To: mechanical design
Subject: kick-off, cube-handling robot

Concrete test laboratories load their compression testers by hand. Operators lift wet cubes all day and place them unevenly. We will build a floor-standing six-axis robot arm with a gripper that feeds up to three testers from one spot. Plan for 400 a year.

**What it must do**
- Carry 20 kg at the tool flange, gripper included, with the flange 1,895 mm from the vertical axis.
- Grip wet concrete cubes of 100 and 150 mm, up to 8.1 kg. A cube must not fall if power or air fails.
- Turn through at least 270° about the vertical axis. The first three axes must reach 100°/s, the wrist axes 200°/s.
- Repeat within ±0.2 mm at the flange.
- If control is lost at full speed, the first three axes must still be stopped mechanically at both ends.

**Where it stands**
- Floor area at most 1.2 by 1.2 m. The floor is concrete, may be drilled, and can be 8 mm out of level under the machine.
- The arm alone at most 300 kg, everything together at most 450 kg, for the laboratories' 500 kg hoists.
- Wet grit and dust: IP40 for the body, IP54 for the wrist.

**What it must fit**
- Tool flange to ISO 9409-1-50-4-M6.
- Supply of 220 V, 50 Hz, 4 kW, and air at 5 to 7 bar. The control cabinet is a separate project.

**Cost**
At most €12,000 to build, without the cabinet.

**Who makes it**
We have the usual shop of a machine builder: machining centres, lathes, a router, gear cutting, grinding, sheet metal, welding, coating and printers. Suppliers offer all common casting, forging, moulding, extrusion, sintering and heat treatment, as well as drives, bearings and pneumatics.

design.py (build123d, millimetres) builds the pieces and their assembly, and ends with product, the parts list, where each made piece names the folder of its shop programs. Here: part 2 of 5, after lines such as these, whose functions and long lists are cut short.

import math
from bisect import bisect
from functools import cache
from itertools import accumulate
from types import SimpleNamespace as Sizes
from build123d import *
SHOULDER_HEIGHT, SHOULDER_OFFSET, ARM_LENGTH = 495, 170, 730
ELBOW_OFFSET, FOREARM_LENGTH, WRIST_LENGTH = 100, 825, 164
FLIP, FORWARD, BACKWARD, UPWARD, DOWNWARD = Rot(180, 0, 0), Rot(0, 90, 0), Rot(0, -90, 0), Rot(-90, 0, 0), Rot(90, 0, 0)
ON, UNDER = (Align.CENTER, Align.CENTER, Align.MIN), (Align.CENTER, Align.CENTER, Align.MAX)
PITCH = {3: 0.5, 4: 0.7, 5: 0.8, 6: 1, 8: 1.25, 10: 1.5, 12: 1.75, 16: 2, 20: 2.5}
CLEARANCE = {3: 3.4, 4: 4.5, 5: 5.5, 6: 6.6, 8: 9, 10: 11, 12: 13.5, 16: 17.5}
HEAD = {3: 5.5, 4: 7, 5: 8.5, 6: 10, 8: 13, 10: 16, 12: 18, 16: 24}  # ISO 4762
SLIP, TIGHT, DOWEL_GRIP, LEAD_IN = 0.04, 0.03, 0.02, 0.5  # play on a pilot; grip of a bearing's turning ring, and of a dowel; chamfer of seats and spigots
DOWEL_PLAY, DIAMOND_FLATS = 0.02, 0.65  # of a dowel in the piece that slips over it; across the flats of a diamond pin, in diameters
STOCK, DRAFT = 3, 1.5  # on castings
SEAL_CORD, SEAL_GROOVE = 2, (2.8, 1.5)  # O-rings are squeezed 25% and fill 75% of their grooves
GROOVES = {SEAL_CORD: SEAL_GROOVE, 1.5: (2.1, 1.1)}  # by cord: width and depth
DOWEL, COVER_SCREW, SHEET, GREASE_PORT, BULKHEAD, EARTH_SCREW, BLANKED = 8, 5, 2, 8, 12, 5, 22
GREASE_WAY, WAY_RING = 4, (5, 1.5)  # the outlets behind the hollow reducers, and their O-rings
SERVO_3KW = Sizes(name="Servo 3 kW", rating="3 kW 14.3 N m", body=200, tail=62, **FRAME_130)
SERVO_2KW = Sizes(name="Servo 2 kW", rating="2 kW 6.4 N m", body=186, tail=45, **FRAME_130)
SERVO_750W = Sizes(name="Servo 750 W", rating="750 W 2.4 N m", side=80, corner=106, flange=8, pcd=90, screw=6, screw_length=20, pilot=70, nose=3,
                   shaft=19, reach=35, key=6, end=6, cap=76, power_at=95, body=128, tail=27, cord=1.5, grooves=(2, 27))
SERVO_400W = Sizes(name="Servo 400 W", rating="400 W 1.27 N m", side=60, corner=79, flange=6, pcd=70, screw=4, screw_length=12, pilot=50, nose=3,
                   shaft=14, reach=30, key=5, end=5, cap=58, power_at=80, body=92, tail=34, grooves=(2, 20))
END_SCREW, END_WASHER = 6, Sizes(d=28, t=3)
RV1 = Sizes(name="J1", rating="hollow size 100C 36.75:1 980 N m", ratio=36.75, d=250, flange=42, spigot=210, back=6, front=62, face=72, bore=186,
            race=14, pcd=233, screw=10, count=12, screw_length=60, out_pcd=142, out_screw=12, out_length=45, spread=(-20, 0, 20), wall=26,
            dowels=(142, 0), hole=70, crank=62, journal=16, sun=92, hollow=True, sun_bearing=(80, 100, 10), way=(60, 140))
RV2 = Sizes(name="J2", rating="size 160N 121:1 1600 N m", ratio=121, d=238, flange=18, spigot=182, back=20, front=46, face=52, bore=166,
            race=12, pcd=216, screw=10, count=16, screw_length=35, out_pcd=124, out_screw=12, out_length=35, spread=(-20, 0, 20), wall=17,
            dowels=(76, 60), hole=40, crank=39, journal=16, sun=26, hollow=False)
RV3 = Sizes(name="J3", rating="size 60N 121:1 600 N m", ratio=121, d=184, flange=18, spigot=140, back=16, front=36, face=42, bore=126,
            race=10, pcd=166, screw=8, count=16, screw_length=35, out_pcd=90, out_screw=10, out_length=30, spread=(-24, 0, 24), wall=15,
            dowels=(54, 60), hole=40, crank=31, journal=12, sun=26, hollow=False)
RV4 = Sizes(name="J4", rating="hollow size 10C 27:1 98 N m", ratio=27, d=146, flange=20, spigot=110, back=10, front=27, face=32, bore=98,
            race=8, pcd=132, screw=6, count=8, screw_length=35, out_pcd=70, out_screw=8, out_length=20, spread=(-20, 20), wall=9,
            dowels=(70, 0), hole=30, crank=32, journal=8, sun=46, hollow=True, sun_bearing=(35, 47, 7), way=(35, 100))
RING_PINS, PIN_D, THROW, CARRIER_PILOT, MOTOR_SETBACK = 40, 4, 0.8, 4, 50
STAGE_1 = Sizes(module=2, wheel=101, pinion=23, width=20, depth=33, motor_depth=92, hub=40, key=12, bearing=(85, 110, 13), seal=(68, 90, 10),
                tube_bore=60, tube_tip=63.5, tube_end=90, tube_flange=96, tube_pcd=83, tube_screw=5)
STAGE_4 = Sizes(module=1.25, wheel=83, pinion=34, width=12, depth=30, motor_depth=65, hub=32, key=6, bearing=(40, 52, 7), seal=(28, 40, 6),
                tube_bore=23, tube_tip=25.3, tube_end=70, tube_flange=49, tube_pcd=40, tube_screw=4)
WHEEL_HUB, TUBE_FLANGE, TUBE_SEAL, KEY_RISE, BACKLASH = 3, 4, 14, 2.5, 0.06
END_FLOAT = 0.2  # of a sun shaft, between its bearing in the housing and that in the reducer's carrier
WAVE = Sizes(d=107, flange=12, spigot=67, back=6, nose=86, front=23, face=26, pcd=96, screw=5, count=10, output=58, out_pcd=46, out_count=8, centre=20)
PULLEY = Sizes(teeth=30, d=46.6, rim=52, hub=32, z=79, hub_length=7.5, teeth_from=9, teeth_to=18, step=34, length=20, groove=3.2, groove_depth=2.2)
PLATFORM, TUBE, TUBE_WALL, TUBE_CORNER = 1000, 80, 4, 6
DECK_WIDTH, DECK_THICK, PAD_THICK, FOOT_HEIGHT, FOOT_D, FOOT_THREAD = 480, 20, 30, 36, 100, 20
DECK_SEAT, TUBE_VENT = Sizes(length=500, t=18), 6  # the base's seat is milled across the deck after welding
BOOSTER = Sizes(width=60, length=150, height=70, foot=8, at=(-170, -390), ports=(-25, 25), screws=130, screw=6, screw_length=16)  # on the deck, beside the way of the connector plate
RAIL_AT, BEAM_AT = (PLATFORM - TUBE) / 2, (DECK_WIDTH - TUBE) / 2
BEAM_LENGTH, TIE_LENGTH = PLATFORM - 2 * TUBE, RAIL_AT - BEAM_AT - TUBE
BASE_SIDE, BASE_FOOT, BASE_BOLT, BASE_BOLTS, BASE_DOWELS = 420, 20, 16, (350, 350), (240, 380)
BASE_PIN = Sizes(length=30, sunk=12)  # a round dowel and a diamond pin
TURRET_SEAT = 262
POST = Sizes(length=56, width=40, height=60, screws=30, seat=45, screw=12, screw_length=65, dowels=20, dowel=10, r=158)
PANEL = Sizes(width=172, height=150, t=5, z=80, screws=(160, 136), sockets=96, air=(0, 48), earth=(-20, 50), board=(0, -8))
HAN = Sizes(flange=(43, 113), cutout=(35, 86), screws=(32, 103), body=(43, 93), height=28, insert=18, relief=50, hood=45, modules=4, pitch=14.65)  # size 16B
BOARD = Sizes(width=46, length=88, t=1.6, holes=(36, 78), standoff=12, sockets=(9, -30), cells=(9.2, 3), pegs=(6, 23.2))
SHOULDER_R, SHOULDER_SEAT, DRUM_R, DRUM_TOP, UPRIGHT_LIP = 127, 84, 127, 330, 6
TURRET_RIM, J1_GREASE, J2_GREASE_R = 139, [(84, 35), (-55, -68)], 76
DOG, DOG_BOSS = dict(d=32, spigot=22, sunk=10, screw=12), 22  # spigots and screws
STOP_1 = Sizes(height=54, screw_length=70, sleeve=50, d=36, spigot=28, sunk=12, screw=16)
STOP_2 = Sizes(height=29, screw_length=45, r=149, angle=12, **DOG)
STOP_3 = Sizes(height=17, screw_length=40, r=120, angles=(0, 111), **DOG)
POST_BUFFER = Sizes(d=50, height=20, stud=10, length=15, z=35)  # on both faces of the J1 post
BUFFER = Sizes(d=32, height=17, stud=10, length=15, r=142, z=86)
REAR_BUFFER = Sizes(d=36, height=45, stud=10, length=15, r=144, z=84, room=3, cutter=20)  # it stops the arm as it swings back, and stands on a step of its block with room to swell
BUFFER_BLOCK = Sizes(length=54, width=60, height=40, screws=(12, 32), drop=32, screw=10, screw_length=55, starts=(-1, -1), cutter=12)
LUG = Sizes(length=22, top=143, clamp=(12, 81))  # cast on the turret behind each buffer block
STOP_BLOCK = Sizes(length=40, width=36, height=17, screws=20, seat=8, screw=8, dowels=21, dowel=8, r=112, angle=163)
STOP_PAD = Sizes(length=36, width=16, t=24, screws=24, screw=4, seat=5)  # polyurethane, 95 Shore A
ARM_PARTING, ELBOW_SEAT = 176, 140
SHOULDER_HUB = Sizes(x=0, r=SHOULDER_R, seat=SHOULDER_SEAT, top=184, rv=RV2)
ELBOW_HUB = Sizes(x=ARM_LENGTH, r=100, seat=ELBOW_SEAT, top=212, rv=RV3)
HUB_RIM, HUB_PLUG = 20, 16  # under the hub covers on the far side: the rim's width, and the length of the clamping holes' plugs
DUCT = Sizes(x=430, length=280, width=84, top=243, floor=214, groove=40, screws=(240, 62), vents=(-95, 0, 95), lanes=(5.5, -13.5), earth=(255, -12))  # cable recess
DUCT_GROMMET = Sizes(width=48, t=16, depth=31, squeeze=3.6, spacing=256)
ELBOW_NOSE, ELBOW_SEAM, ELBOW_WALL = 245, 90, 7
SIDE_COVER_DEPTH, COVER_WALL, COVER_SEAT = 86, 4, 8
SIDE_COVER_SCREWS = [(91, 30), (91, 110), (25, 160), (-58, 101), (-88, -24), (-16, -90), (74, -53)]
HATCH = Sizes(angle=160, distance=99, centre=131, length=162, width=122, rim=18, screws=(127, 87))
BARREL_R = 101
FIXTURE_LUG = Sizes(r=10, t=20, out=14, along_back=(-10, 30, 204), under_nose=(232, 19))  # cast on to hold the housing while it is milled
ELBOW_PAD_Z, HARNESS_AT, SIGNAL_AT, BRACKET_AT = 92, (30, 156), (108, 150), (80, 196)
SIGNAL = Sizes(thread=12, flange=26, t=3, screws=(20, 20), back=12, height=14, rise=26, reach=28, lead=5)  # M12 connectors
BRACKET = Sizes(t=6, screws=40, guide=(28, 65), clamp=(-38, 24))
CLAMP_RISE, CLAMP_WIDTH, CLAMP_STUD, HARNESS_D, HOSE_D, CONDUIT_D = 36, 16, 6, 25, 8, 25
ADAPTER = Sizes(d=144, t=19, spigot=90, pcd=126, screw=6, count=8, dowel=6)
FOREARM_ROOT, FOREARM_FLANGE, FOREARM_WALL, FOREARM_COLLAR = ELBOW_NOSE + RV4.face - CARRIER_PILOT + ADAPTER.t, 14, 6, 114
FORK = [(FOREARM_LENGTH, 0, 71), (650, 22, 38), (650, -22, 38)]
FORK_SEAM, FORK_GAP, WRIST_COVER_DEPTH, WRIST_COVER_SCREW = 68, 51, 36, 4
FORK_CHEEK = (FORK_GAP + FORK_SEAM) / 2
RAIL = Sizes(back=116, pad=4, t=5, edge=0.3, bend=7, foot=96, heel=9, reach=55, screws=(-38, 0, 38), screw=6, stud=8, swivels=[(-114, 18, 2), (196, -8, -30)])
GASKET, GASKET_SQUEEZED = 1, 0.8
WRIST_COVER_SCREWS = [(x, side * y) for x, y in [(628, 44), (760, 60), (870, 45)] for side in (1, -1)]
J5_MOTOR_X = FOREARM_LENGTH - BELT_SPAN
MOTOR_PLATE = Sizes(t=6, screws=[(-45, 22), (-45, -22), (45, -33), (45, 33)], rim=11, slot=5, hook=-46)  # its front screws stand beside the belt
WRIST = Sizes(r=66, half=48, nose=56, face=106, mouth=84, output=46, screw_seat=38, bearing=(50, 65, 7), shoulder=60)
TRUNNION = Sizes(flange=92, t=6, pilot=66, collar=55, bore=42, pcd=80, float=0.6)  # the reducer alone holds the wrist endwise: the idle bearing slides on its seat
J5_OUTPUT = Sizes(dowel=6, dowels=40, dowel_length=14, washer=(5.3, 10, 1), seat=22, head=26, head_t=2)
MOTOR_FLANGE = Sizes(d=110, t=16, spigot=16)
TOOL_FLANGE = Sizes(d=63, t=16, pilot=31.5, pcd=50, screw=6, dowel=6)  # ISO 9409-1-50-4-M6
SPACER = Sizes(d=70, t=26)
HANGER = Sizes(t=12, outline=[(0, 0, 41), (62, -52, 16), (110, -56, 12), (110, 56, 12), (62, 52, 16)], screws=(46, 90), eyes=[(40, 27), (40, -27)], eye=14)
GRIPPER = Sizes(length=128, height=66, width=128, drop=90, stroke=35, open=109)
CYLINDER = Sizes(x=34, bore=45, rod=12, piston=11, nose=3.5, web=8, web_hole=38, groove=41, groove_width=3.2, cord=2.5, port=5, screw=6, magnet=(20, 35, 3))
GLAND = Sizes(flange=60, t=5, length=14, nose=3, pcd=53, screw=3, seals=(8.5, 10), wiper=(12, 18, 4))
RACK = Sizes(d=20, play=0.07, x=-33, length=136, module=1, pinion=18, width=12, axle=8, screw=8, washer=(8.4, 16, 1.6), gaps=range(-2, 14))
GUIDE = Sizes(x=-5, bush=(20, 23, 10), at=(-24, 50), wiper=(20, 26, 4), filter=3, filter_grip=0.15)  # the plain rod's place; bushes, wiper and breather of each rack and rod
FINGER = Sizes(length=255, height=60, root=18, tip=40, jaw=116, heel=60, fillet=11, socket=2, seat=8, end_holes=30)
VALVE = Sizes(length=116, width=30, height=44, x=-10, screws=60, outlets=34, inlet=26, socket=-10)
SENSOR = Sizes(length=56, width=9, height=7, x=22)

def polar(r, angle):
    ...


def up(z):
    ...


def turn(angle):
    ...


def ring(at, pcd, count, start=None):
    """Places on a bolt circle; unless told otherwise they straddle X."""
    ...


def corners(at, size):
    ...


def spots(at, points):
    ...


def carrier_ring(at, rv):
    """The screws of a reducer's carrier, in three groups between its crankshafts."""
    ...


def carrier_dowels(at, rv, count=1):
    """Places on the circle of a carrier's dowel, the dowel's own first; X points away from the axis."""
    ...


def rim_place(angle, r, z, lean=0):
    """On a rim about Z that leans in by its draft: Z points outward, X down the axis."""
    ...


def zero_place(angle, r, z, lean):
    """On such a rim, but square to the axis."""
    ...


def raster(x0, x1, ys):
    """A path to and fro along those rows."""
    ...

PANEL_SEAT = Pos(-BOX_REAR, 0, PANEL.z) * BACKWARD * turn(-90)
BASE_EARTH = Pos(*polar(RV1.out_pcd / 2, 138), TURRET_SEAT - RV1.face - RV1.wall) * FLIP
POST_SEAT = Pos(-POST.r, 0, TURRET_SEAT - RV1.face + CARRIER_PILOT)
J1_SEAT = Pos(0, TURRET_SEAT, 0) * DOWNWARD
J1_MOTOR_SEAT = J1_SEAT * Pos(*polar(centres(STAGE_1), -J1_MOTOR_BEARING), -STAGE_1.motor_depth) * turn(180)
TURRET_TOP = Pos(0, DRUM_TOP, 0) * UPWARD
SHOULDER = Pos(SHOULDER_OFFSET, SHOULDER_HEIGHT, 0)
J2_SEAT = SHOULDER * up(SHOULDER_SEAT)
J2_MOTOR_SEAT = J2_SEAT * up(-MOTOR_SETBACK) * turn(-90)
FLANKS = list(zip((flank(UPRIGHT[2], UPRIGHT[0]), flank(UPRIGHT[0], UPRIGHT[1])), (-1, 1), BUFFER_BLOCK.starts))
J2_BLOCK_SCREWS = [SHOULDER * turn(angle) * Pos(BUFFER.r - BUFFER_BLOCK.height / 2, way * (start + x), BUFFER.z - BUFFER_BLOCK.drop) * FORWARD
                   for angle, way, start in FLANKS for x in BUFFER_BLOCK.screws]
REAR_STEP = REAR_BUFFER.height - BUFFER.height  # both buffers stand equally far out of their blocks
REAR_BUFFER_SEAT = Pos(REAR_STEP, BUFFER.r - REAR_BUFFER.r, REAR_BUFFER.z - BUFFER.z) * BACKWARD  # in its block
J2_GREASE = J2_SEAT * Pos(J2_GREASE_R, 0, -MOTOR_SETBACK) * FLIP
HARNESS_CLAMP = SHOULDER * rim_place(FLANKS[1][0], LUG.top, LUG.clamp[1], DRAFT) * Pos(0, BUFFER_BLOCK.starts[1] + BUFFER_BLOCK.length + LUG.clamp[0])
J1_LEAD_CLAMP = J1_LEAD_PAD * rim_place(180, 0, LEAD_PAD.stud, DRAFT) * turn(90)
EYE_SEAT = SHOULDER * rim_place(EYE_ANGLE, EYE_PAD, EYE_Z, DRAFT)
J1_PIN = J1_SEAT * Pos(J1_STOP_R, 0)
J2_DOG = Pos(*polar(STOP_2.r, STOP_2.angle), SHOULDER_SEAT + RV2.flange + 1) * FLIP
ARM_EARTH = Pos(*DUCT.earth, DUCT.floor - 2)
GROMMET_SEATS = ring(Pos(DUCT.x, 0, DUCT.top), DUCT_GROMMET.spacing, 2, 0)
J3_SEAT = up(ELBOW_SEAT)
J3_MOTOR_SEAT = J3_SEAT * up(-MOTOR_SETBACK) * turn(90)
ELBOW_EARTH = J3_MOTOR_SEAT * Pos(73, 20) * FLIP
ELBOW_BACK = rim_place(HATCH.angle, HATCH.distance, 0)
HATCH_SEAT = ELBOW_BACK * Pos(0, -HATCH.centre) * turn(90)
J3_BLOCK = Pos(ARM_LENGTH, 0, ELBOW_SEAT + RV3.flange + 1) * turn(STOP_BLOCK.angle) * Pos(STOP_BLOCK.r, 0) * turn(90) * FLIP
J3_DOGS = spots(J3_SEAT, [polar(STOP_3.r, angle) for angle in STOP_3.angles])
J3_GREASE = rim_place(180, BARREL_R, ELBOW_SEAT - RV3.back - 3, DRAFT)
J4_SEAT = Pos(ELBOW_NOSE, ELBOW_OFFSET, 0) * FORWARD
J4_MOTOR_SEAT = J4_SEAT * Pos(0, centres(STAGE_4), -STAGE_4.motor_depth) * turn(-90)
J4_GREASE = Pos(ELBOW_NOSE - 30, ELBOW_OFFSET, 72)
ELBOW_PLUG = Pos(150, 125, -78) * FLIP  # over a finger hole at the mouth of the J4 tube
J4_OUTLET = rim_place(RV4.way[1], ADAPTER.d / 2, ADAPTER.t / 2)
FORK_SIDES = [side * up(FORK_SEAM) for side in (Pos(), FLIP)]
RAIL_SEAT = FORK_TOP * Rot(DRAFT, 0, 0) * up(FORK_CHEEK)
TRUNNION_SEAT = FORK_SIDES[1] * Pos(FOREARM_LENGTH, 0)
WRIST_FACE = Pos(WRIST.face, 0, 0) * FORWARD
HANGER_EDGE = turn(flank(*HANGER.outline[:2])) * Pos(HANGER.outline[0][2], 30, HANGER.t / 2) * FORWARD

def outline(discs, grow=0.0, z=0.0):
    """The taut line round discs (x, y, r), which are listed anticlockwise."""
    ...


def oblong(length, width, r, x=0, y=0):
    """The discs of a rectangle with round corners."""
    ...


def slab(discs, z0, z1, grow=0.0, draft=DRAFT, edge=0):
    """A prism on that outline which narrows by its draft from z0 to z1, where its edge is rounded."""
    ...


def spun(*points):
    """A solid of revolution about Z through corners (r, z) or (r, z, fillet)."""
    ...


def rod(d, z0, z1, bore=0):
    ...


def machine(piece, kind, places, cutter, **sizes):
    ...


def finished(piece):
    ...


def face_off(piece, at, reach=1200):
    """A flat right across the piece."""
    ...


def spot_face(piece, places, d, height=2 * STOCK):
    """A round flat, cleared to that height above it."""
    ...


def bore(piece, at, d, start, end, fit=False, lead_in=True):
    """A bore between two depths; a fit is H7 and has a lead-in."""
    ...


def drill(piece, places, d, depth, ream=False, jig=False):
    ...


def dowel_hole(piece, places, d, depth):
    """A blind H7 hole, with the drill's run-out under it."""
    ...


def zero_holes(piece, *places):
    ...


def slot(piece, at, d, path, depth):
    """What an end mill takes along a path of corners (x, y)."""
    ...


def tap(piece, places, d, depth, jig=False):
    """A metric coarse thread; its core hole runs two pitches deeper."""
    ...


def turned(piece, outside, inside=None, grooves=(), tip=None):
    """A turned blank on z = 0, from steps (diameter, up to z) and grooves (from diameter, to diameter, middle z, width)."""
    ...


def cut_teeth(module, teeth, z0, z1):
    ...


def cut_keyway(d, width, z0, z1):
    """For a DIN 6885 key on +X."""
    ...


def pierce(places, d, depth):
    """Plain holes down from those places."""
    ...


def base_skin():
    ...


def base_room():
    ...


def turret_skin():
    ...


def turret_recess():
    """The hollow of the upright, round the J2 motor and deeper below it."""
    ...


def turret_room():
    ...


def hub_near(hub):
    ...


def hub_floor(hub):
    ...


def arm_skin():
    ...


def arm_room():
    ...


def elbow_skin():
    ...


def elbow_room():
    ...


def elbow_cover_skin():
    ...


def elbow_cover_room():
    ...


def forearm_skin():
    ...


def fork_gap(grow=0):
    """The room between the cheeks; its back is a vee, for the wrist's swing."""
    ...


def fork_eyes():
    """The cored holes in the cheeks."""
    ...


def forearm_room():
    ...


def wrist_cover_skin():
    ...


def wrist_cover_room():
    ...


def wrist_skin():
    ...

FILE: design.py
@cache
def wrist_room():
    with BuildPart() as room:
        neck, r = WRIST.face - MOTOR_FLANGE.spigot, WRIST.mouth / 2
        add(FORWARD * spun((0, 0), (r - 1, 0), (r - 1, neck - 1), (r - STOCK, neck + 1), (r - STOCK, WRIST.face + 8), (0, WRIST.face + 8)))
        Box(4 * WRIST.face, 2 * WRIST.r, 70, mode=Mode.INTERSECT)
        add(turn(180) * spun((0, -39), (WRIST.r - 9, -39, 5), (WRIST.r - 9, 35, 5), (0, 35)))
        add(rod(WRIST.shoulder - 2 * STOCK, -WRIST.half - STOCK, 0))
    return room.part


# ================================================================ Seats that the joints share
def engaged(length, grip, d):
    """The thread's depth for a screw of that length through that grip."""
    return length - grip + 2 * PITCH[d]


def seat_ring(piece, at, hole, cord):
    """A recess for an O-ring at the mouth of a bore, which a flat face closes. Returns its depth."""
    width, depth = GROOVES[cord]
    bore(piece, at, round(hole + 2 * width, 1), 0, depth)
    return depth


def seat_motor(piece, seat, motor, pilot_depth, sunk=False):
    """The O-ring lies round the motor's pilot, whose own chamfer leads it in. sunk: deep in a housing, where the screw holes take a jig on the pilot."""
    recess = seat_ring(piece, seat * FLIP, motor.pilot, motor.cord)
    bore(piece, seat * FLIP, motor.pilot, recess, pilot_depth, fit=True, lead_in=False)
    tap(piece, ring(seat * FLIP, motor.pcd, 4), motor.screw, engaged(motor.screw_length, motor.flange, motor.screw), jig=sunk)


def seat_reducer(piece, seat, rv, stage=None):
    """The case's spigot and screws; behind a hollow reducer also the gear chamber, the bearing and the lip seal."""
    bore(piece, seat, rv.spigot, 0, rv.back + 1, fit=True)
    tap(piece, ring(seat, rv.pcd, rv.count), rv.screw, engaged(rv.screw_length, rv.flange, rv.screw))
    if not stage:
        return bore(piece, seat, rv.bore + 4, rv.back + 1, rv.back + 6)
    chamber, bearing, seal = stage_depths(stage)
    bore(piece, seat, rv.spigot - 1, rv.back + 1, chamber)
    bore(piece, seat, stage.bearing[1], chamber, bearing + END_FLOAT, fit=True)
    bore(piece, seat, stage.bearing[1] - 5, bearing + END_FLOAT, bearing + 2)
    bore(piece, seat, stage.seal[1], bearing + 2, seal, fit=True)
    bore(piece, seat, rv.hole + 2, seal, stage.tube_end + 3)


def stage_depths(stage):
    """The floors of the gear chamber, the bearing's seat and the seal's seat."""
    return list(accumulate([stage.depth + stage.width + WHEEL_HUB, stage.bearing[2], stage.seal[2] + 2]))


def pinion_end(stage):
    return stage.motor_depth - stage.depth + 1


def seat_pinion(piece, seat, motor, stage, sunk=False):
    seat_motor(piece, seat, motor, motor.nose + 1, sunk)
    bore(piece, seat * FLIP, stage.module * (stage.pinion + 2) + 6, motor.nose + 1, pinion_end(stage) + 2)
    bore(piece, seat * FLIP, END_WASHER.d + 4, pinion_end(stage) + 2, pinion_end(stage) + END_WASHER.t + END_SCREW + 1.5)


def seat_carrier(piece, seat, rv, jig=False):
    """The carrier's pilot, screws and pin, through a wall."""
    face = seat * up(rv.face) * FLIP
    bore(piece, face, rv.bore - rv.race, -CARRIER_PILOT, 0, fit=True)
    spot_face(piece, carrier_ring(seat * up(rv.face + rv.wall), rv), HEAD[rv.out_screw] + 2, STOCK)
    drill(piece, carrier_ring(face, rv), CLEARANCE[rv.out_screw], rv.wall + 1)
    drill(piece, [at * FLIP for at in carrier_dowels(seat * up(rv.face), rv)], DOWEL - DOWEL_GRIP, rv.wall + STOCK, ream=True, jig=jig)


def grease_ports(piece, places, wall):
    spot_face(piece, places, 16)
    tap(piece, places, GREASE_PORT, wall)


def grease_way(at, rv):
    return at * Pos(*polar(*rv.way))


def long_grease_port(piece, at, length, jig=False):
    drill(piece, [at], GREASE_WAY, length, jig=jig)
    tap(piece, [at], GREASE_PORT, engaged(GREASE_PORT, 0, GREASE_PORT), jig=jig)


def dog_screw_seat(stop):
    return stop.height - stop.screw - 1


def seat_dogs(piece, places, stop):
    floor = stop.sunk + LEAD_IN
    for at in places:
        bore(piece, at, stop.spigot, 0, floor, fit=True)
    tap(piece, [at * up(-floor) for at in places], stop.screw, engaged(stop.screw_length, floor + dog_screw_seat(stop), stop.screw))


def block_screws(at, block):
    return ring(at, block.screws, 2, 0)


def block_dowels(at, block):
    return ring(at, block.dowels, 2, 90)


def seat_block(piece, at, block, depth):
    tap(piece, block_screws(at, block), block.screw, depth)
    dowel_hole(piece, block_dowels(at, block), block.dowel - DOWEL_GRIP, 1.5 * block.dowel + 1)


def screwed_block(block, size):
    Box(size.length, size.width, size.height, align=ON)
    drill(block, block_screws(up(size.height), size), CLEARANCE[size.screw], size.height + 0.5)
    spot_face(block, block_screws(up(size.seat), size), HEAD[size.screw] + 2, size.height - size.seat)


def plate(discs, thickness):
    with BuildSketch() as sketch:
        add(Face(outline(discs)))
    extrude(sketch.sketch, thickness)


# ================================================================ Platform
def tube_section():
    with BuildSketch(Plane.YZ) as sketch:
        RectangleRounded(TUBE, TUBE, TUBE_CORNER)
        RectangleRounded(TUBE - 2 * TUBE_WALL, TUBE - 2 * TUBE_WALL, TUBE_CORNER - TUBE_WALL, mode=Mode.SUBTRACT)
    return sketch.sketch


def vent(tube):
    drill(tube, [FLIP * up(TUBE / 2)], TUBE_VENT, TUBE_WALL + 1, jig=True)


@cache
def make_frame_rail():
    with BuildPart() as rail:
        extrude(tube_section(), PLATFORM / 2, both=True)
        for end in (1, -1):
            split(bisect_by=Plane((end * RAIL_AT, 0, 0), z_dir=(-end, 1, 0)))
        vent(rail)
    return finished(rail)


@cache
def make_frame_beam():
    with BuildPart() as beam:
        extrude(tube_section(), BEAM_LENGTH / 2, both=True)
        under_bolts = [(side * BASE_BOLTS[0] / 2, BEAM_AT - BASE_BOLTS[1] / 2) for side in (1, -1)]
        drill(beam, spots(up(TUBE / 2), under_bolts), BASE_BOLT + 2, TUBE_WALL + 1, jig=True)  # the deck's tap runs out here
        vent(beam)
    return finished(beam)


@cache
def make_frame_tie():
    with BuildPart() as tie:
        extrude(tube_section(), TIE_LENGTH / 2, both=True)
        vent(tie)
    return finished(tie)


@cache
def make_foot_pad():
    with BuildPart() as pad:
        Box(TUBE, TUBE, PAD_THICK, align=ON)
        tap(pad, [up(PAD_THICK)], FOOT_THREAD, PAD_THICK + 5)
    return finished(pad)


@cache
def make_deck_plate():
    seat = up(DECK_SEAT.t) * turn(90)
    with BuildPart() as deck:
        plate(oblong(DECK_WIDTH, PLATFORM - 20, 6), DECK_THICK)
        with Locations(seat):
            Box(DECK_SEAT.length, DECK_WIDTH, DECK_THICK, align=ON, mode=Mode.SUBTRACT)
        tap(deck, corners(seat, BASE_BOLTS), BASE_BOLT, DECK_SEAT.t + 4, jig=True)
        drill(deck, corners(seat, BASE_DOWELS)[::2], DOWEL - DOWEL_GRIP, BASE_PIN.sunk + 1, ream=True, jig=True)
        tap(deck, booster_screws(up(DECK_THICK) * Pos(*BOOSTER.at)), BOOSTER.screw, engaged(BOOSTER.screw_length, BOOSTER.foot, BOOSTER.screw), jig=True)
    return finished(deck)


# ================================================================ Base
@cache
def make_base():
    seat = up(TURRET_SEAT) * FLIP
    crown = seat * up(RV1.face) * FLIP
    with BuildPart() as base:
        add(base_skin())
        add(base_room(), mode=Mode.SUBTRACT)
        face_off(base, FLIP)
        drill(base, corners(FLIP, BASE_BOLTS), CLEARANCE[BASE_BOLT], BASE_FOOT + STOCK)
        drill(base, corners(FLIP * up(STOCK), BASE_DOWELS), DOWEL, BASE_FOOT + 2 * STOCK, ream=True, jig=True)
        spot_face(base, corners(up(BASE_FOOT), BASE_BOLTS), 34, STOCK)
        face_off(base, POST_SEAT)
        seat_block(base, POST_SEAT, POST, engaged(POST.screw_length, POST.seat, POST.screw))
        seat_carrier(base, seat, RV1)
        bore(base, crown, STAGE_1.tube_flange + 4, 0, RV1.wall + STOCK)
        drain = grease_way(seat * up(RV1.face), RV1)
        seat_ring(base, drain * FLIP, *WAY_RING)
        spot_face(base, [drain * up(RV1.wall)], 16, STOCK)
        long_grease_port(base, drain * up(RV1.wall), RV1.wall)
        spot_face(base, [BASE_EARTH], 12, STOCK)
        tap(base, [BASE_EARTH], EARTH_SCREW, 10)
        face_off(base, PANEL_SEAT)
        tap(base, corners(PANEL_SEAT, PANEL.screws), COVER_SCREW, 11)
        zero_holes(base, zero_place(-90, 149, 170, 3.8))
    return finished(base)


def post_buffers(at):
    return [at * rim_place(angle, POST.width / 2, POST_BUFFER.z) for angle in (90, -90)]


def make_stop_post():
    with BuildPart() as post:
        screwed_block(post, POST)
        dowel_hole(post, block_dowels(FLIP, POST), POST.dowel + DOWEL_PLAY, 1.5 * POST.dowel + 1)
        tap(post, post_buffers(Pos()), POST_BUFFER.stud, POST_BUFFER.length + 2.5, jig=True)
    return finished(post)


def panel_sockets(at):
    return spots(at * up(PANEL.t), [(-PANEL.sockets / 2, 0), (PANEL.sockets / 2, 0)])


@cache
def make_connector_plate():
    top = up(PANEL.t)
    with BuildPart() as panel:
        plate(oblong(PANEL.width, PANEL.height, 6), PANEL.t)
        pierce(corners(top, PANEL.screws), CLEARANCE[COVER_SCREW], PANEL.t)
        for at in panel_sockets(Pos()):
            add(at * slab(oblong(*HAN.cutout, 2), -PANEL.t, 0, draft=0), mode=Mode.SUBTRACT)
            tap(panel, corners(at, HAN.screws), 4, PANEL.t + 2, jig=True)
        pierce([top * Pos(*PANEL.air)], CLEARANCE[BULKHEAD], PANEL.t)
        tap(panel, [top * Pos(*PANEL.earth)], EARTH_SCREW, PANEL.t + 2, jig=True)
        drill(panel, corners(top * Pos(*PANEL.board), BOARD.holes), 4.2, PANEL.t + 1, jig=True)  # for clinch standoffs M3
    return finished(panel)


@cache
def make_battery_board():
    with BuildPart() as board:
        Box(BOARD.width, BOARD.length, BOARD.t, align=ON)
        pierce(corners(up(BOARD.t), BOARD.holes), 3.2, BOARD.t)
        for side in (1, -1):  # rivet holes of the cell holders
            pierce([Pos(side * BOARD.cells[0], BOARD.cells[1], BOARD.t) * turn(angle) * Pos(*BOARD.pegs) for angle in (0, 180)], 2.6, BOARD.t)
    return board.part


# ================================================================ Gear stages and cable tubes of J1 and J4
def gear_seat(stage):
    """The centre gear's bore, which passes over the bearing's seat."""
    return stage.bearing[0] + 0.5


def centre_gear(stage):
    hole, length = gear_seat(stage), stage.width + WHEEL_HUB
    with BuildPart() as gear:
        turned(gear, [(stage.bearing[0] + 4, WHEEL_HUB), (stage.module * (stage.wheel + 2), length)], [(hole, length)])
        cut_keyway(hole, stage.key, 0, length)
        cut_teeth(stage.module, stage.wheel, WHEEL_HUB, length)
    return finished(gear)


def pinion(stage, motor):
    length = pinion_end(stage) - motor.nose - 1
    hub = length - stage.width - 2
    with BuildPart() as gear:
        turned(gear, [(stage.hub, hub), (stage.module * (stage.pinion + 2), length)], [(motor.shaft, length)])
        cut_keyway(motor.shaft, motor.key, 0, length)
        cut_teeth(stage.module, stage.pinion, hub, length)
    return finished(gear)


def cable_tube(stage, rv):
    length = TUBE_FLANGE + rv.face + stage.tube_end
    with BuildPart() as tube:
        turned(tube, [(stage.tube_flange, TUBE_FLANGE), (rv.hole - SLIP, TUBE_SEAL + 4), (stage.seal[0], length)], [(stage.tube_bore, length)],
               grooves=[(rv.hole, rv.hole - 2 * SEAL_GROOVE[1], TUBE_SEAL, SEAL_GROOVE[0])], tip=stage.tube_tip)
        drill(tube, ring(FLIP, stage.tube_pcd, 3), CLEARANCE[stage.tube_screw], TUBE_FLANGE + 0.5, jig=True)
    return finished(tube)


def make_j1_centre_gear():
    return centre_gear(STAGE_1)


def make_j4_centre_gear():
    return centre_gear(STAGE_4)


def make_j1_pinion():
    return pinion(STAGE_1, SERVO_2KW)


def make_j4_pinion():
    return pinion(STAGE_4, SERVO_750W)


def make_j1_cable_tube():
    return cable_tube(STAGE_1, RV1)


def make_j4_cable_tube():
    return cable_tube(STAGE_4, RV4)


@cache
def make_end_washer():
    with BuildPart() as washer:
        Cylinder(END_WASHER.d / 2, END_WASHER.t, align=ON)
        Hole(CLEARANCE[END_SCREW] / 2)
    return finished(washer)


# ================================================================ Turret
def turret_through_holes():
    """Three of the J1 case's holes run right through, for clamping."""
    return [ring(J1_SEAT, RV1.pcd, RV1.count)[k] for k in (3, 5, 9)]


@cache
def make_turret():
    with BuildPart() as turret:
        add(turret_skin())
        add([turret_recess(), turret_room()], mode=Mode.SUBTRACT)
        face_off(turret, J1_SEAT)
        drill(turret, turret_through_holes(), RV1.screw - PITCH[RV1.screw], 82)
        seat_reducer(turret, J1_SEAT, RV1, STAGE_1)
        seat_dogs(turret, [J1_PIN], STOP_1)
        spot_face(turret, [J1_MOTOR_SEAT * FLIP], 204, 7)
        seat_pinion(turret, J1_MOTOR_SEAT, SERVO_2KW, STAGE_1)
        grease_ports(turret, spots(TURRET_TOP, J1_GREASE), 15)
        spot_face(turret, [J2_SEAT], 2 * SHOULDER_R + 16)
        seat_reducer(turret, J2_SEAT, RV2)
        spot_face(turret, [J2_MOTOR_SEAT * FLIP], SERVO_3KW.corner + 5)
        seat_motor(turret, J2_MOTOR_SEAT, SERVO_3KW, MOTOR_SETBACK - RV2.back - 5)
        tap(turret, [EYE_SEAT], 12, 23, jig=True)
        long_grease_port(turret, J2_GREASE, MOTOR_SETBACK - RV2.back - 5)
        seat, r, top = BUFFER.r - BUFFER_BLOCK.height / 2, BUFFER_BLOCK.cutter / 2, SHOULDER_SEAT + STOCK + 1
        for angle, way, start in FLANKS:  # a flat for the buffer block and a face on the lug, with a relief between them
            first, last = way * (start - 1), way * (start + BUFFER_BLOCK.length - r)
            path = [(seat + 3 * r, first), (seat + r, first), (seat + r, last), (seat, last), (LUG.top + 2 * r, last)]
            slot(turret, SHOULDER * turn(angle) * up(top), 2 * r, path, top + 1 - (BUFFER.z + BUFFER.d / 2 - BUFFER_BLOCK.width))
        tap(turret, J2_BLOCK_SCREWS, BUFFER_BLOCK.screw, engaged(BUFFER_BLOCK.screw_length, BUFFER_BLOCK.height, BUFFER_BLOCK.screw), jig=True)
        zero_holes(turret, UPWARD * rim_place(-90, TURRET_RIM, TURRET_SEAT + 7), SHOULDER * zero_place(0, SHOULDER_R, SHOULDER_SEAT - 12, DRAFT))
        tap(turret, [HARNESS_CLAMP, J1_LEAD_CLAMP], CLAMP_STUD, 11, jig=True)
    return finished(turret)


def flank_block(block, size):
    """The buffer's end is at the origin, and the other end bears on the turret's lug."""
    with Locations(up(BUFFER.d / 2)):
        Box(size.length, size.height, size.width, align=(Align.MIN, Align.CENTER, Align.MAX))
    drill(block, [Pos(x, size.height / 2, -size.drop) * UPWARD for x in size.screws], CLEARANCE[size.screw], size.height + 0.5)


@cache
def make_buffer_block():
    with BuildPart() as block:
        flank_block(block, BUFFER_BLOCK)
        tap(block, [BACKWARD], BUFFER.stud, BUFFER.length + 2, jig=True)
    return finished(block)


def make_rear_buffer_block():
    """Its step leaves a foot beside the buffer for the upper screw."""
    size, across = REAR_BUFFER, BUFFER_BLOCK.height
    wall_row = size.d / 2 + size.room - size.cutter / 2
    with BuildPart() as block:
        flank_block(block, BUFFER_BLOCK)
        slot(block, REAR_BUFFER_SEAT * up(REAR_STEP) * turn(90), size.cutter, raster(-across, across, (-wall_row, 0, wall_row)), REAR_STEP)
        tap(block, [REAR_BUFFER_SEAT], size.stud, size.length + 2)
    return finished(block)


def stop_dog(stop):
    length = stop.sunk + stop.height
    with BuildPart() as dog:
        turned(dog, [(stop.spigot - SLIP, stop.sunk), (stop.d, length)], [(CLEARANCE[stop.screw], stop.sunk + dog_screw_seat(stop)), (HEAD[stop.screw] + 1, length)])
    return finished(dog)


def make_stop_pin():
    return stop_dog(STOP_1)


def make_stop_dog():
    return stop_dog(STOP_2)


def make_j3_stop_dog():
    return stop_dog(STOP_3)


def stop_pads(at):
    return [at * rim_place(angle, STOP_BLOCK.length / 2, STOP_BLOCK.height / 2) for angle in (0, 180)]


def pad_screws(pads, z=0):
    return [screw for at in pads for screw in ring(at * up(z), STOP_PAD.screws, 2, 90)]


def make_stop_block():
    with BuildPart() as block:
        screwed_block(block, STOP_BLOCK)
        drill(block, block_dowels(up(STOP_BLOCK.height), STOP_BLOCK), STOP_BLOCK.dowel + DOWEL_PLAY, STOP_BLOCK.height + 0.5, ream=True)
        tap(block, pad_screws(stop_pads(Pos())), STOP_PAD.screw, 8, jig=True)
    return finished(block)


@cache
def make_stop_pad():
    """Its screws' heads lie deeper than the dog presses in."""
    with BuildPart() as pad:
        Box(STOP_PAD.width, STOP_PAD.length, STOP_PAD.t, align=ON)
        drill(pad, pad_screws([up(STOP_PAD.t)]), CLEARANCE[STOP_PAD.screw], STOP_PAD.t + 0.5)
        spot_face(pad, pad_screws([up(STOP_PAD.seat)]), HEAD[STOP_PAD.screw] + 0.5, STOP_PAD.t - STOP_PAD.seat)
    return finished(pad)


# ================================================================ Lower arm
def hub_screws(at, hub):
    return ring(at, 2 * hub.r - HUB_RIM - 4, 6)

def hub_port(at, hub):
    """Grease goes in on the motor's side of the reducer, and comes out here, over a planet gear."""
    return at * Pos(hub.x + hub.rv.crank + 6, 0, hub_floor(hub))


def clamping_holes(at, hub):
    """The arm is screwed down through them while it is milled. Then the first takes the carrier's pin, and the others are plugged against the grease."""
    return carrier_dowels(at * Pos(hub.x, 0, hub_floor(hub) + 2), hub.rv, 3)


def duct_screws(at):
    return corners(at, DUCT.screws) + spots(at, [(0, side * DUCT.screws[1] / 2) for side in (1, -1)])


@cache
def make_lower_arm():
    with BuildPart() as arm:
        add(arm_skin())
        add(arm_room(), mode=Mode.SUBTRACT)
        face_off(arm, up(DUCT.top))
        tap(arm, duct_screws(Pos(DUCT.x, 0, DUCT.top)), COVER_SCREW, 10)
        for at in GROMMET_SEATS:
            slot(arm, at, DUCT_GROMMET.t, [(0, side * (DUCT_GROMMET.width - DUCT_GROMMET.t) / 2) for side in (1, -1)], DUCT_GROMMET.depth)
        for hub in (SHOULDER_HUB, ELBOW_HUB):
            rv, near, top = hub.rv, Pos(hub.x, 0, hub_near(hub)) * FLIP, Pos(hub.x, 0, hub.top)
            spot_face(arm, [near], 2 * hub.r)
            bore(arm, near, rv.pcd + HEAD[rv.screw] + 3, 0, rv.screw + 1)  # the skirt hides the case's screws
            bore(arm, near, rv.spigot + 4, rv.screw + 1, rv.face - rv.flange - 1 - CARRIER_PILOT)
            seat_carrier(arm, Pos(hub.x, 0, hub.seat), rv, jig=True)
            drill(arm, [at * up(-rv.wall - 2) * FLIP for at in clamping_holes(Pos(), hub)[1:]], DOWEL - DOWEL_GRIP, rv.wall + STOCK, ream=True, jig=True)
            spot_face(arm, [top], 2 * hub.r - 1, 16)
            tap(arm, hub_screws(top, hub), COVER_SCREW, 10)
            grease_ports(arm, [hub_port(Pos(), hub)], rv.wall + 3)
        spot_face(arm, [J2_DOG], 2 * DOG_BOSS)
        seat_dogs(arm, [J2_DOG], STOP_2)
        spot_face(arm, [J3_BLOCK], 72)
        seat_block(arm, J3_BLOCK, STOP_BLOCK, 14.5)
        spot_face(arm, [ARM_EARTH], 12, STOCK)
        tap(arm, [ARM_EARTH], EARTH_SCREW, 10)
        zero_holes(arm, up(ARM_PARTING) * zero_place(-90, SHOULDER_HUB.r, -52, -DRAFT), Pos(ARM_LENGTH, 0, ARM_PARTING) * zero_place(112.5, ELBOW_HUB.r, 8, 2.2))
    return finished(arm)


def hub_cover(hub):
    with BuildPart() as cover:
        Cylinder(hub.r - 4, SHEET, align=ON)
        pierce(hub_screws(up(SHEET), hub), CLEARANCE[COVER_SCREW], SHEET)
    return finished(cover)


def make_shoulder_hub_cover():
    return hub_cover(SHOULDER_HUB)


def make_elbow_hub_cover():
    return hub_cover(ELBOW_HUB)


def make_cable_cover():
    with BuildPart() as cover:
        plate(oblong(DUCT.length, DUCT.width, 10), SHEET)
        pierce(duct_screws(up(SHEET)), CLEARANCE[COVER_SCREW], SHEET)
    return finished(cover)


# ================================================================ Elbow
HARNESS_SEAT, SIGNAL_SEAT, BRACKET_SEAT = spots(up(ELBOW_PAD_Z), (HARNESS_AT, SIGNAL_AT, BRACKET_AT))
SEAM = up(-ELBOW_SEAM)


def bracket_screws(at):
    return ring(at, BRACKET.screws, 2, 0)


def side_cover_screws(at):
    return [place * FLIP for place in spots(at, SIDE_COVER_SCREWS)]


@cache
def make_elbow_housing():
    with BuildPart() as elbow:
        add(elbow_skin())
        add(elbow_room(), mode=Mode.SUBTRACT)
        for face in (SEAM * FLIP, J3_SEAT, J4_SEAT, ELBOW_BACK):
            face_off(elbow, face)
        tap(elbow, side_cover_screws(SEAM), COVER_SCREW, 10)
        seat_reducer(elbow, J3_SEAT, RV3)
        spot_face(elbow, [J3_MOTOR_SEAT * FLIP], SERVO_2KW.corner + 2)
        seat_motor(elbow, J3_MOTOR_SEAT, SERVO_2KW, MOTOR_SETBACK - RV3.back - 5, sunk=True)
        tap(elbow, [ELBOW_EARTH], EARTH_SCREW, 10, jig=True)
        seat_reducer(elbow, J4_SEAT, RV4, STAGE_4)
        edge = FIXTURE_LUG.under_nose[1] - ELBOW_OFFSET
        slot(elbow, J4_SEAT, 20, raster(-22, 22, (edge - 22, edge - 10)), 25)  # the fixture lug under the nose leaves a small flat
        spot_face(elbow, [J4_MOTOR_SEAT * FLIP], SERVO_750W.corner + 2)
        seat_pinion(elbow, J4_MOTOR_SEAT, SERVO_750W, STAGE_4, sunk=True)
        grease_ports(elbow, [J4_GREASE], 25)
        spot_face(elbow, [ELBOW_PLUG], BLANKED + 8)
        drill(elbow, [ELBOW_PLUG], BLANKED, ELBOW_WALL + 2)
        long_grease_port(elbow, J3_GREASE, 35, jig=True)
        tap(elbow, corners(HATCH_SEAT, HATCH.screws), COVER_SCREW, 10)
        seat_dogs(elbow, J3_DOGS, STOP_3)
        slot(elbow, up(ELBOW_PAD_Z + 3 * STOCK), 20, raster(-27, 123, range(140, 205, 16)), 3 * STOCK)  # the face of the sockets' pad
        slot(elbow, HARNESS_SEAT, 16, raster(6 - HAN.cutout[1] / 2, HAN.cutout[1] / 2 - 6, (0, 11.5, -11.5, 0)), 26)
        tap(elbow, corners(HARNESS_SEAT * turn(90), HAN.screws), 4, 10)
        drill(elbow, [SIGNAL_SEAT], SIGNAL.thread + 2, 22)
        tap(elbow, corners(SIGNAL_SEAT, SIGNAL.screws), 3, 8)
        tap(elbow, bracket_screws(BRACKET_SEAT), 6, 11.5)
        zero_holes(elbow, zero_place(202.5, BARREL_R, ELBOW_SEAT - 8, DRAFT), J4_SEAT * zero_place(180, 73.6, -8, 2))
    return finished(elbow)


@cache
def make_elbow_cover():
    with BuildPart() as cover:
        add(elbow_cover_skin())
        add(elbow_cover_room(), mode=Mode.SUBTRACT)
        face_off(cover, Pos())
        drill(cover, spots(Pos(), SIDE_COVER_SCREWS), CLEARANCE[COVER_SCREW], COVER_SEAT + 0.5)
        spot_face(cover, side_cover_screws(up(-COVER_SEAT)), 10, STOCK)
    return finished(cover)


def make_rear_hatch():
    with BuildPart() as hatch:
        plate(oblong(HATCH.length, HATCH.width, 46), SHEET)
        pierce(corners(up(SHEET), HATCH.screws), CLEARANCE[COVER_SCREW], SHEET)
    return finished(hatch)


def make_conduit_bracket():
    half, top = BRACKET.screws / 2, up(BRACKET.t)
    with BuildPart() as bracket:
        plate([(-half, 0, 12), (half, 0, 12), (*BRACKET.guide, 12), (*BRACKET.clamp, 12)], BRACKET.t)
        pierce(bracket_screws(top), CLEARANCE[6], BRACKET.t)
        tap(bracket, spots(top, (BRACKET.guide, BRACKET.clamp)), CLAMP_STUD, BRACKET.t + 2, jig=True)
    return finished(bracket)


# ================================================================ Forearm
def make_forearm_adapter():
    length, seat = ADAPTER.t + CARRIER_PILOT, CARRIER_PILOT + RV4.wall
    with BuildPart() as adapter:
        turned(adapter, [(ADAPTER.d, ADAPTER.t), (ADAPTER.spigot - SLIP, length)], [(RV4.bore - RV4.race, CARRIER_PILOT), (STAGE_4.tube_flange + 2, length)])
        drill(adapter, carrier_ring(up(length), RV4), CLEARANCE[RV4.out_screw], ADAPTER.t + 0.5)
        spot_face(adapter, carrier_ring(up(seat), RV4), HEAD[RV4.out_screw] + 1, length - seat)
        drill(adapter, carrier_dowels(up(length), RV4), DOWEL - DOWEL_GRIP, ADAPTER.t + 0.5, ream=True)
        tap(adapter, ring(up(ADAPTER.t), ADAPTER.pcd, ADAPTER.count), ADAPTER.screw, 13)
        dowel_hole(adapter, ring(up(ADAPTER.t), ADAPTER.pcd, 1, -90), ADAPTER.dowel - DOWEL_GRIP, 10)
        mouth = grease_way(up(CARRIER_PILOT), RV4) * FLIP
        seat_ring(adapter, mouth, *WAY_RING)
        drill(adapter, [mouth], GREASE_WAY, (ADAPTER.t + GREASE_WAY) / 2 - CARRIER_PILOT + 1)
        long_grease_port(adapter, J4_OUTLET, ADAPTER.d / 2 - RV4.way[0] - 1, jig=True)
        zero_holes(adapter, rim_place(180, ADAPTER.d / 2, ADAPTER.t / 2))
    return finished(adapter)


def rail_screws(at):
    return [at * Pos(x, 0) * UPWARD for x in RAIL.screws]


def rail_studs(at):
    """On the inner face of the rail's web."""
    return [at * Pos(x, y, RAIL.reach) * turn(slope) * FLIP for x, y, slope in RAIL.swivels]


def rail_web():
    """It hangs from the bend, and has an arm out to each swivel."""
    (x0, y0, _), (x1, y1, _) = RAIL.swivels
    half, top, low = RAIL.foot / 2, -RAIL.bend, -RAIL.bend - 46
    with BuildSketch(mode=Mode.PRIVATE) as web:
        Polygon((-half, top), (-half, top - 8), (-half - 16, top - 8), (x0 + 10, y0 + 13), (x0 - 13, y0 + 13), (x0 - 13, y0 - 12), (-half - 30, low), (half + 30, low),
                (x1 + 13, y1 - 12), (x1 + 13, y1 + 13), (x1 - 8, y1 + 13), (half + 16, top - 8), (half, top - 8), (half, top), align=None)
        fillet([corner for corner in web.vertices() if abs(corner.Y - top) > 0.1], 5)
    return web.sketch


def make_conduit_rail():
    inner, outer = RAIL.reach, RAIL.reach + RAIL.t
    with BuildPart() as rail:
        with BuildSketch(Plane.ZY):
            with Locations((inner - RAIL.bend, -RAIL.bend)):
                Circle(RAIL.bend + RAIL.t)
                Circle(RAIL.bend, mode=Mode.SUBTRACT)
                Rectangle(outer, outer, align=Align.MIN, mode=Mode.INTERSECT)
            with Locations((-RAIL.heel, 0)):
                Rectangle(RAIL.heel + inner - RAIL.bend, RAIL.t, align=Align.MIN)
        extrude(amount=RAIL.foot / 2, both=True)
        extrude(up(inner) * rail_web(), RAIL.t, dir=(0, 0, 1))
        sides = rail.faces().filter_by(lambda face: all(abs(edge.length - RAIL.t) > 0.001 for edge in face.edges()))
        chamfer([edge for edge in rail.edges() if sum(edge in side.edges() for side in sides) == 1], RAIL.edge)
        pierce(rail_screws(Pos(0, RAIL.t)), CLEARANCE[RAIL.screw], RAIL.t)
        pierce(rail_studs(Pos()), CLEARANCE[RAIL.stud], RAIL.t)
    return finished(rail)


@cache
def make_forearm():
    root, drive_side = Pos(FOREARM_ROOT, 0, 0) * BACKWARD, Pos(FOREARM_LENGTH, 0, FORK_SEAM)
    sunk = FORK_SEAM - (WRIST.output + WAVE.face - WAVE.flange)
    with BuildPart() as forearm:
        add(forearm_skin())
        add([fork_gap(), *fork_eyes(), forearm_room()], mode=Mode.SUBTRACT)
        face_off(forearm, root)
        bore(forearm, root, ADAPTER.spigot, 0, CARRIER_PILOT + 1, fit=True)
        machine(forearm, "back face", [root * up(-FOREARM_FLANGE)], rod(ADAPTER.d + 10, -2 * STOCK, 0, FOREARM_COLLAR), d=FOREARM_COLLAR, depth=2 * STOCK)
        drill(forearm, ring(root, ADAPTER.pcd, ADAPTER.count), CLEARANCE[ADAPTER.screw], FOREARM_FLANGE + 1)
        dowel_hole(forearm, ring(root, ADAPTER.pcd, 1, -90), ADAPTER.dowel + DOWEL_PLAY, 8)
        for side in FORK_SIDES:
            face_off(forearm, side * Pos(FOREARM_LENGTH, 0), 300)
            tap(forearm, spots(side, WRIST_COVER_SCREWS), WRIST_COVER_SCREW, 9)
        bore(forearm, drive_side, WAVE.d + 2, 0, sunk)
        bore(forearm, drive_side, WAVE.nose, sunk, FORK_SEAM - FORK_GAP + 1, fit=True)
        tap(forearm, ring(drive_side * up(-sunk), WAVE.pcd, WAVE.count), WAVE.screw, 11)
        tap(forearm, spots(Pos(J5_MOTOR_X, 0, FORK_SEAM), MOTOR_PLATE.screws), 5, 18)
        bore(forearm, TRUNNION_SEAT, TRUNNION.pilot, 0, FORK_SEAM - FORK_GAP + 1, fit=True)
        tap(forearm, ring(TRUNNION_SEAT, TRUNNION.pcd, 4), 5, 12)
        tap(forearm, rail_screws(RAIL_SEAT), RAIL.screw, 12.5, jig=True)
        zero_holes(forearm, Pos(FOREARM_LENGTH, 0) * zero_place(90, FORK[0][2] + 2, FORK_CHEEK, DRAFT))
    return finished(forearm)


@cache
def make_wrist_cover():
    with BuildPart() as cover:
        add(wrist_cover_skin())
        add(wrist_cover_room(), mode=Mode.SUBTRACT)
        face_off(cover, FLIP)
        drill(cover, spots(FLIP, WRIST_COVER_SCREWS), CLEARANCE[WRIST_COVER_SCREW], COVER_SEAT + 0.5)
        spot_face(cover, spots(up(COVER_SEAT), WRIST_COVER_SCREWS), 8, STOCK)
    return finished(cover)


@cache
def make_wrist_gasket():
    with BuildPart() as gasket:
        plate(FORK, GASKET)
        add(slab(FORK, 0, GASKET, grow=-13, draft=0), mode=Mode.SUBTRACT)
        pierce(spots(up(GASKET), WRIST_COVER_SCREWS), CLEARANCE[WRIST_COVER_SCREW], GASKET)
    return finished(gasket)


def make_j5_motor_plate():
    """Slid forward, it lets the belt on. A spring balance in its rear hole then pulls it back with 80 N while its screws are tightened."""
    with BuildPart() as mount:
        with BuildSketch():
            add(Face(outline([(x, y, MOTOR_PLATE.rim) for x, y in MOTOR_PLATE.screws])))
            Circle(PULLEY.rim / 2 + 1, mode=Mode.SUBTRACT)
            with Locations(MOTOR_PLATE.screws):
                SlotCenterToCenter(MOTOR_PLATE.slot, CLEARANCE[5], mode=Mode.SUBTRACT)
            with Locations((MOTOR_PLATE.hook, 0)):
                Circle(3, mode=Mode.SUBTRACT)
        extrude(amount=MOTOR_PLATE.t)
        tap(mount, ring(up(MOTOR_PLATE.t), SERVO_400W.pcd, 4), SERVO_400W.screw, MOTOR_PLATE.t + 2, jig=True)
    return finished(mount)


def pulley_set_screw(at):
    return at * Pos(PULLEY.hub / 2, 0, PULLEY.hub_length / 2) * FORWARD


@cache
def make_belt_pulley():
    """HTD 5M, 30 teeth."""
    floor = PULLEY.d / 2 - PULLEY.groove_depth
    with BuildPart() as pulley:
        turned(pulley, [(PULLEY.hub, PULLEY.hub_length), (PULLEY.rim, PULLEY.teeth_from), (PULLEY.d, PULLEY.teeth_to), (PULLEY.step + 0.08, PULLEY.length)],
               [(SERVO_400W.shaft, PULLEY.length)])
        with BuildSketch(Plane.XY.offset(PULLEY.teeth_from)):
            with PolarLocations(floor + 3, PULLEY.teeth):
                SlotOverall(6, PULLEY.groove)
        extrude(amount=PULLEY.teeth_to - PULLEY.teeth_from, mode=Mode.SUBTRACT)
        cut_keyway(SERVO_400W.shaft, SERVO_400W.key, 0, PULLEY.length)
        tap(pulley, [pulley_set_screw(Pos())], 4, 8, jig=True)
    return finished(pulley)


@cache
def make_pulley_flange():
    thickness = PULLEY.length - PULLEY.teeth_to
    with BuildPart() as flange:
        turned(flange, [(PULLEY.rim, thickness)], [(PULLEY.step, thickness)])
    return finished(flange)


# ================================================================ Wrist
def make_wrist_trunnion():
    ends = [TRUNNION.t + FORK_SEAM - z for z in (FORK_SEAM, FORK_GAP, WRIST.half + TRUNNION.float, WRIST.half - WRIST.bearing[2])]
    with BuildPart() as trunnion:
        turned(trunnion, list(zip((TRUNNION.flange, TRUNNION.pilot - SLIP, TRUNNION.collar, WRIST.bearing[0] - 0.01), ends)), [(TRUNNION.bore, ends[-1])])
        drill(trunnion, ring(FLIP, TRUNNION.pcd, 4), CLEARANCE[5], TRUNNION.t + 0.5, jig=True)
    return finished(trunnion)


def j5_dowel(at):
    """Beside the J5 axis, on +Y; X points away from the axis."""
    return at * turn(90) * Pos(J5_OUTPUT.dowels / 2, 0)


def make_j5_pilot():
    """It centres the reducer's output in a bore that is cut in one clamping with the idle bearing's seat."""
    ends = list(accumulate((J5_OUTPUT.head_t, WRIST.output - WRIST.screw_seat - LEAD_IN, CARRIER_PILOT + LEAD_IN)))
    with BuildPart() as pilot:
        turned(pilot, list(zip((J5_OUTPUT.head, J5_OUTPUT.seat + TIGHT, WAVE.centre - 0.02), ends)))
    return finished(pilot)


@cache
def make_wrist_body():
    driven, idle, wall = up(WRIST.half), FLIP * up(WRIST.half), WRIST.output - WRIST.screw_seat
    with BuildPart() as wrist:
        add(wrist_skin())
        add(wrist_room(), mode=Mode.SUBTRACT)
        face_off(wrist, WRIST_FACE)
        bore(wrist, WRIST_FACE, WRIST.mouth, 0, MOTOR_FLANGE.spigot + 1, fit=True)
        tap(wrist, ring(WRIST_FACE, WAVE.pcd, WAVE.count), WAVE.screw, 13.5)
        for side in (driven, idle):
            spot_face(wrist, [side], 150)
        bore(wrist, driven, WAVE.output + 1, 0, WRIST.half - WRIST.output)
        drill(wrist, ring(up(WRIST.output), WAVE.out_pcd, WAVE.out_count), CLEARANCE[WAVE.screw], 12)
        bore(wrist, idle, WRIST.bearing[1] - TIGHT, 0, WRIST.bearing[2], fit=True)
        bore(wrist, idle, WRIST.shoulder, WRIST.bearing[2], WRIST.bearing[2] + 3)
        spot_face(wrist, [up(WRIST.screw_seat) * FLIP], WRIST.shoulder - 3, STOCK + 1)
        bore(wrist, up(WRIST.screw_seat) * FLIP, J5_OUTPUT.seat, 0, wall + 1, fit=True)
        drill(wrist, [j5_dowel(up(WRIST.output))], J5_OUTPUT.dowel - DOWEL_GRIP, wall + 1, ream=True, jig=True)
        zero_holes(wrist, zero_place(90, WRIST.r, 41, 2.2))
    return finished(wrist)


def make_j6_motor_flange():
    length = MOTOR_FLANGE.spigot + MOTOR_FLANGE.t
    with BuildPart() as flange:
        turned(flange, [(WRIST.mouth - SLIP, MOTOR_FLANGE.spigot), (MOTOR_FLANGE.d, length)], [(SERVO_400W.pilot, length - WAVE.back - 1), (WAVE.spigot, length)])
        tap(flange, ring(FLIP, SERVO_400W.pcd, 4), SERVO_400W.screw, 10)
        drill(flange, ring(up(MOTOR_FLANGE.spigot) * FLIP, WAVE.pcd, WAVE.count), CLEARANCE[WAVE.screw], MOTOR_FLANGE.t + 0.5)
        zero_holes(flange, rim_place(180, MOTOR_FLANGE.d / 2, length - MOTOR_FLANGE.t / 2))
    return finished(flange)


def tool_screws(at):
    return ring(at, TOOL_FLANGE.pcd, 4)


def tool_dowel(at):
    return ring(at, TOOL_FLANGE.pcd, 1, 180)


def make_tool_flange():
    """ISO 9409-1-50-4-M6."""
    length = CARRIER_PILOT + TOOL_FLANGE.t
    face = up(length)
    with BuildPart() as flange:
        turned(flange, [(WAVE.centre - SLIP, CARRIER_PILOT), (TOOL_FLANGE.d, length)], [(12, length - 6), (TOOL_FLANGE.pilot, length)])
        drill(flange, ring(face, WAVE.out_pcd, WAVE.out_count), CLEARANCE[WAVE.screw], TOOL_FLANGE.t + 0.5)
        spot_face(flange, ring(face * up(-TOOL_FLANGE.t / 2), WAVE.out_pcd, WAVE.out_count), 9, TOOL_FLANGE.t / 2)
        tap(flange, tool_screws(face), TOOL_FLANGE.screw, TOOL_FLANGE.t + 2)
        dowel_hole(flange, tool_dowel(face), TOOL_FLANGE.dowel, 8)
        zero_holes(flange, rim_place(-90, TOOL_FLANGE.d / 2, CARRIER_PILOT + 6))
    return finished(flange)


# ================================================================ Gripper
JAWS = [Pos(), FLIP]
GLAND_Z = GRIPPER.width / 2 - GLAND.length
PISTON_Z = GLAND_Z - CYLINDER.piston - CYLINDER.nose
GRIPPER_TOP = UPWARD * up(GRIPPER.height / 2)
AIR_PORTS = [Pos(CYLINDER.x, 0, side * (GLAND_Z + GLAND.nose / 2)) * GRIPPER_TOP for side in (1, 0, -1)]  # the middle one opens, the outer two close
JAW_SENSOR = Pos(SENSOR.x, 0, PISTON_Z + CYLINDER.nose - (CYLINDER.magnet[2] + GRIPPER.stroke) / 2) * GRIPPER_TOP  # over the middle of the magnet's travel
VALVE_SEAT = GRIPPER_TOP * Pos(VALVE.x, 0)
VALVE_INLET = Pos(VALVE.x, GRIPPER.height / 2 + VALVE.inlet, VALVE.length / 2 + 3)
ROD_Y, ROD_TAIL = RACK.module * (RACK.pinion / 2 - 1) + RACK.d / 2, GRIPPER.open + FINGER.socket - RACK.length
FINGER_RODS = [(RACK.x, ROD_Y), (GUIDE.x, -ROD_Y)]
RACK_WAYS, GUIDE_WAYS = ([jaw * Pos(*at) * turn(-90) for jaw in JAWS] for at in FINGER_RODS)
PINION_AXIS = Pos(RACK.x, 0, 0) * BACKWARD * turn(90)
GRIPPER_BACK = Pos(-GRIPPER.length / 2, 0, 0) * BACKWARD * turn(90)


def sensor_screws(at):
    return ring(at, GRIPPER.stroke, 2, 90)


def valve_screws(at):
    """They stand over the wall between the rack's bore and the rod's."""
    return ring(at * Pos((RACK.x + GUIDE.x) / 2 - VALVE.x, 0), VALVE.screws, 2, 90)


def make_gripper_spacer():
    ends, pilot = list(accumulate((CARRIER_PILOT, SPACER.t, CARRIER_PILOT))), TOOL_FLANGE.pilot - SLIP
    with BuildPart() as spacer:
        turned(spacer, list(zip((pilot, SPACER.d, pilot), ends)), [(12, ends[2])])
        drill(spacer, tool_screws(up(ends[1])), CLEARANCE[TOOL_FLANGE.screw], SPACER.t + 0.5)
        drill(spacer, tool_dowel(up(ends[1])), TOOL_FLANGE.dowel - DOWEL_GRIP, SPACER.t + 1, ream=True)
    return finished(spacer)


def hanger_screws(at):
    return corners(at * Pos(GRIPPER.drop, 0), HANGER.screws)


def make_gripper_hanger():
    top = up(HANGER.t)
    with BuildPart() as hanger:
        plate(HANGER.outline, HANGER.t)
        bore(hanger, top, TOOL_FLANGE.pilot, 0, HANGER.t + 0.5, fit=True)
        drill(hanger, tool_screws(top) + hanger_screws(top), CLEARANCE[TOOL_FLANGE.screw], HANGER.t + 0.5)
        drill(hanger, tool_dowel(top), TOOL_FLANGE.dowel, HANGER.t + 0.5, ream=True)
        drill(hanger, spots(top, HANGER.eyes), HANGER.eye, HANGER.t + 0.5)
        tap(hanger, [HANGER_EDGE], CLAMP_STUD, 11, jig=True)
    return finished(hanger)
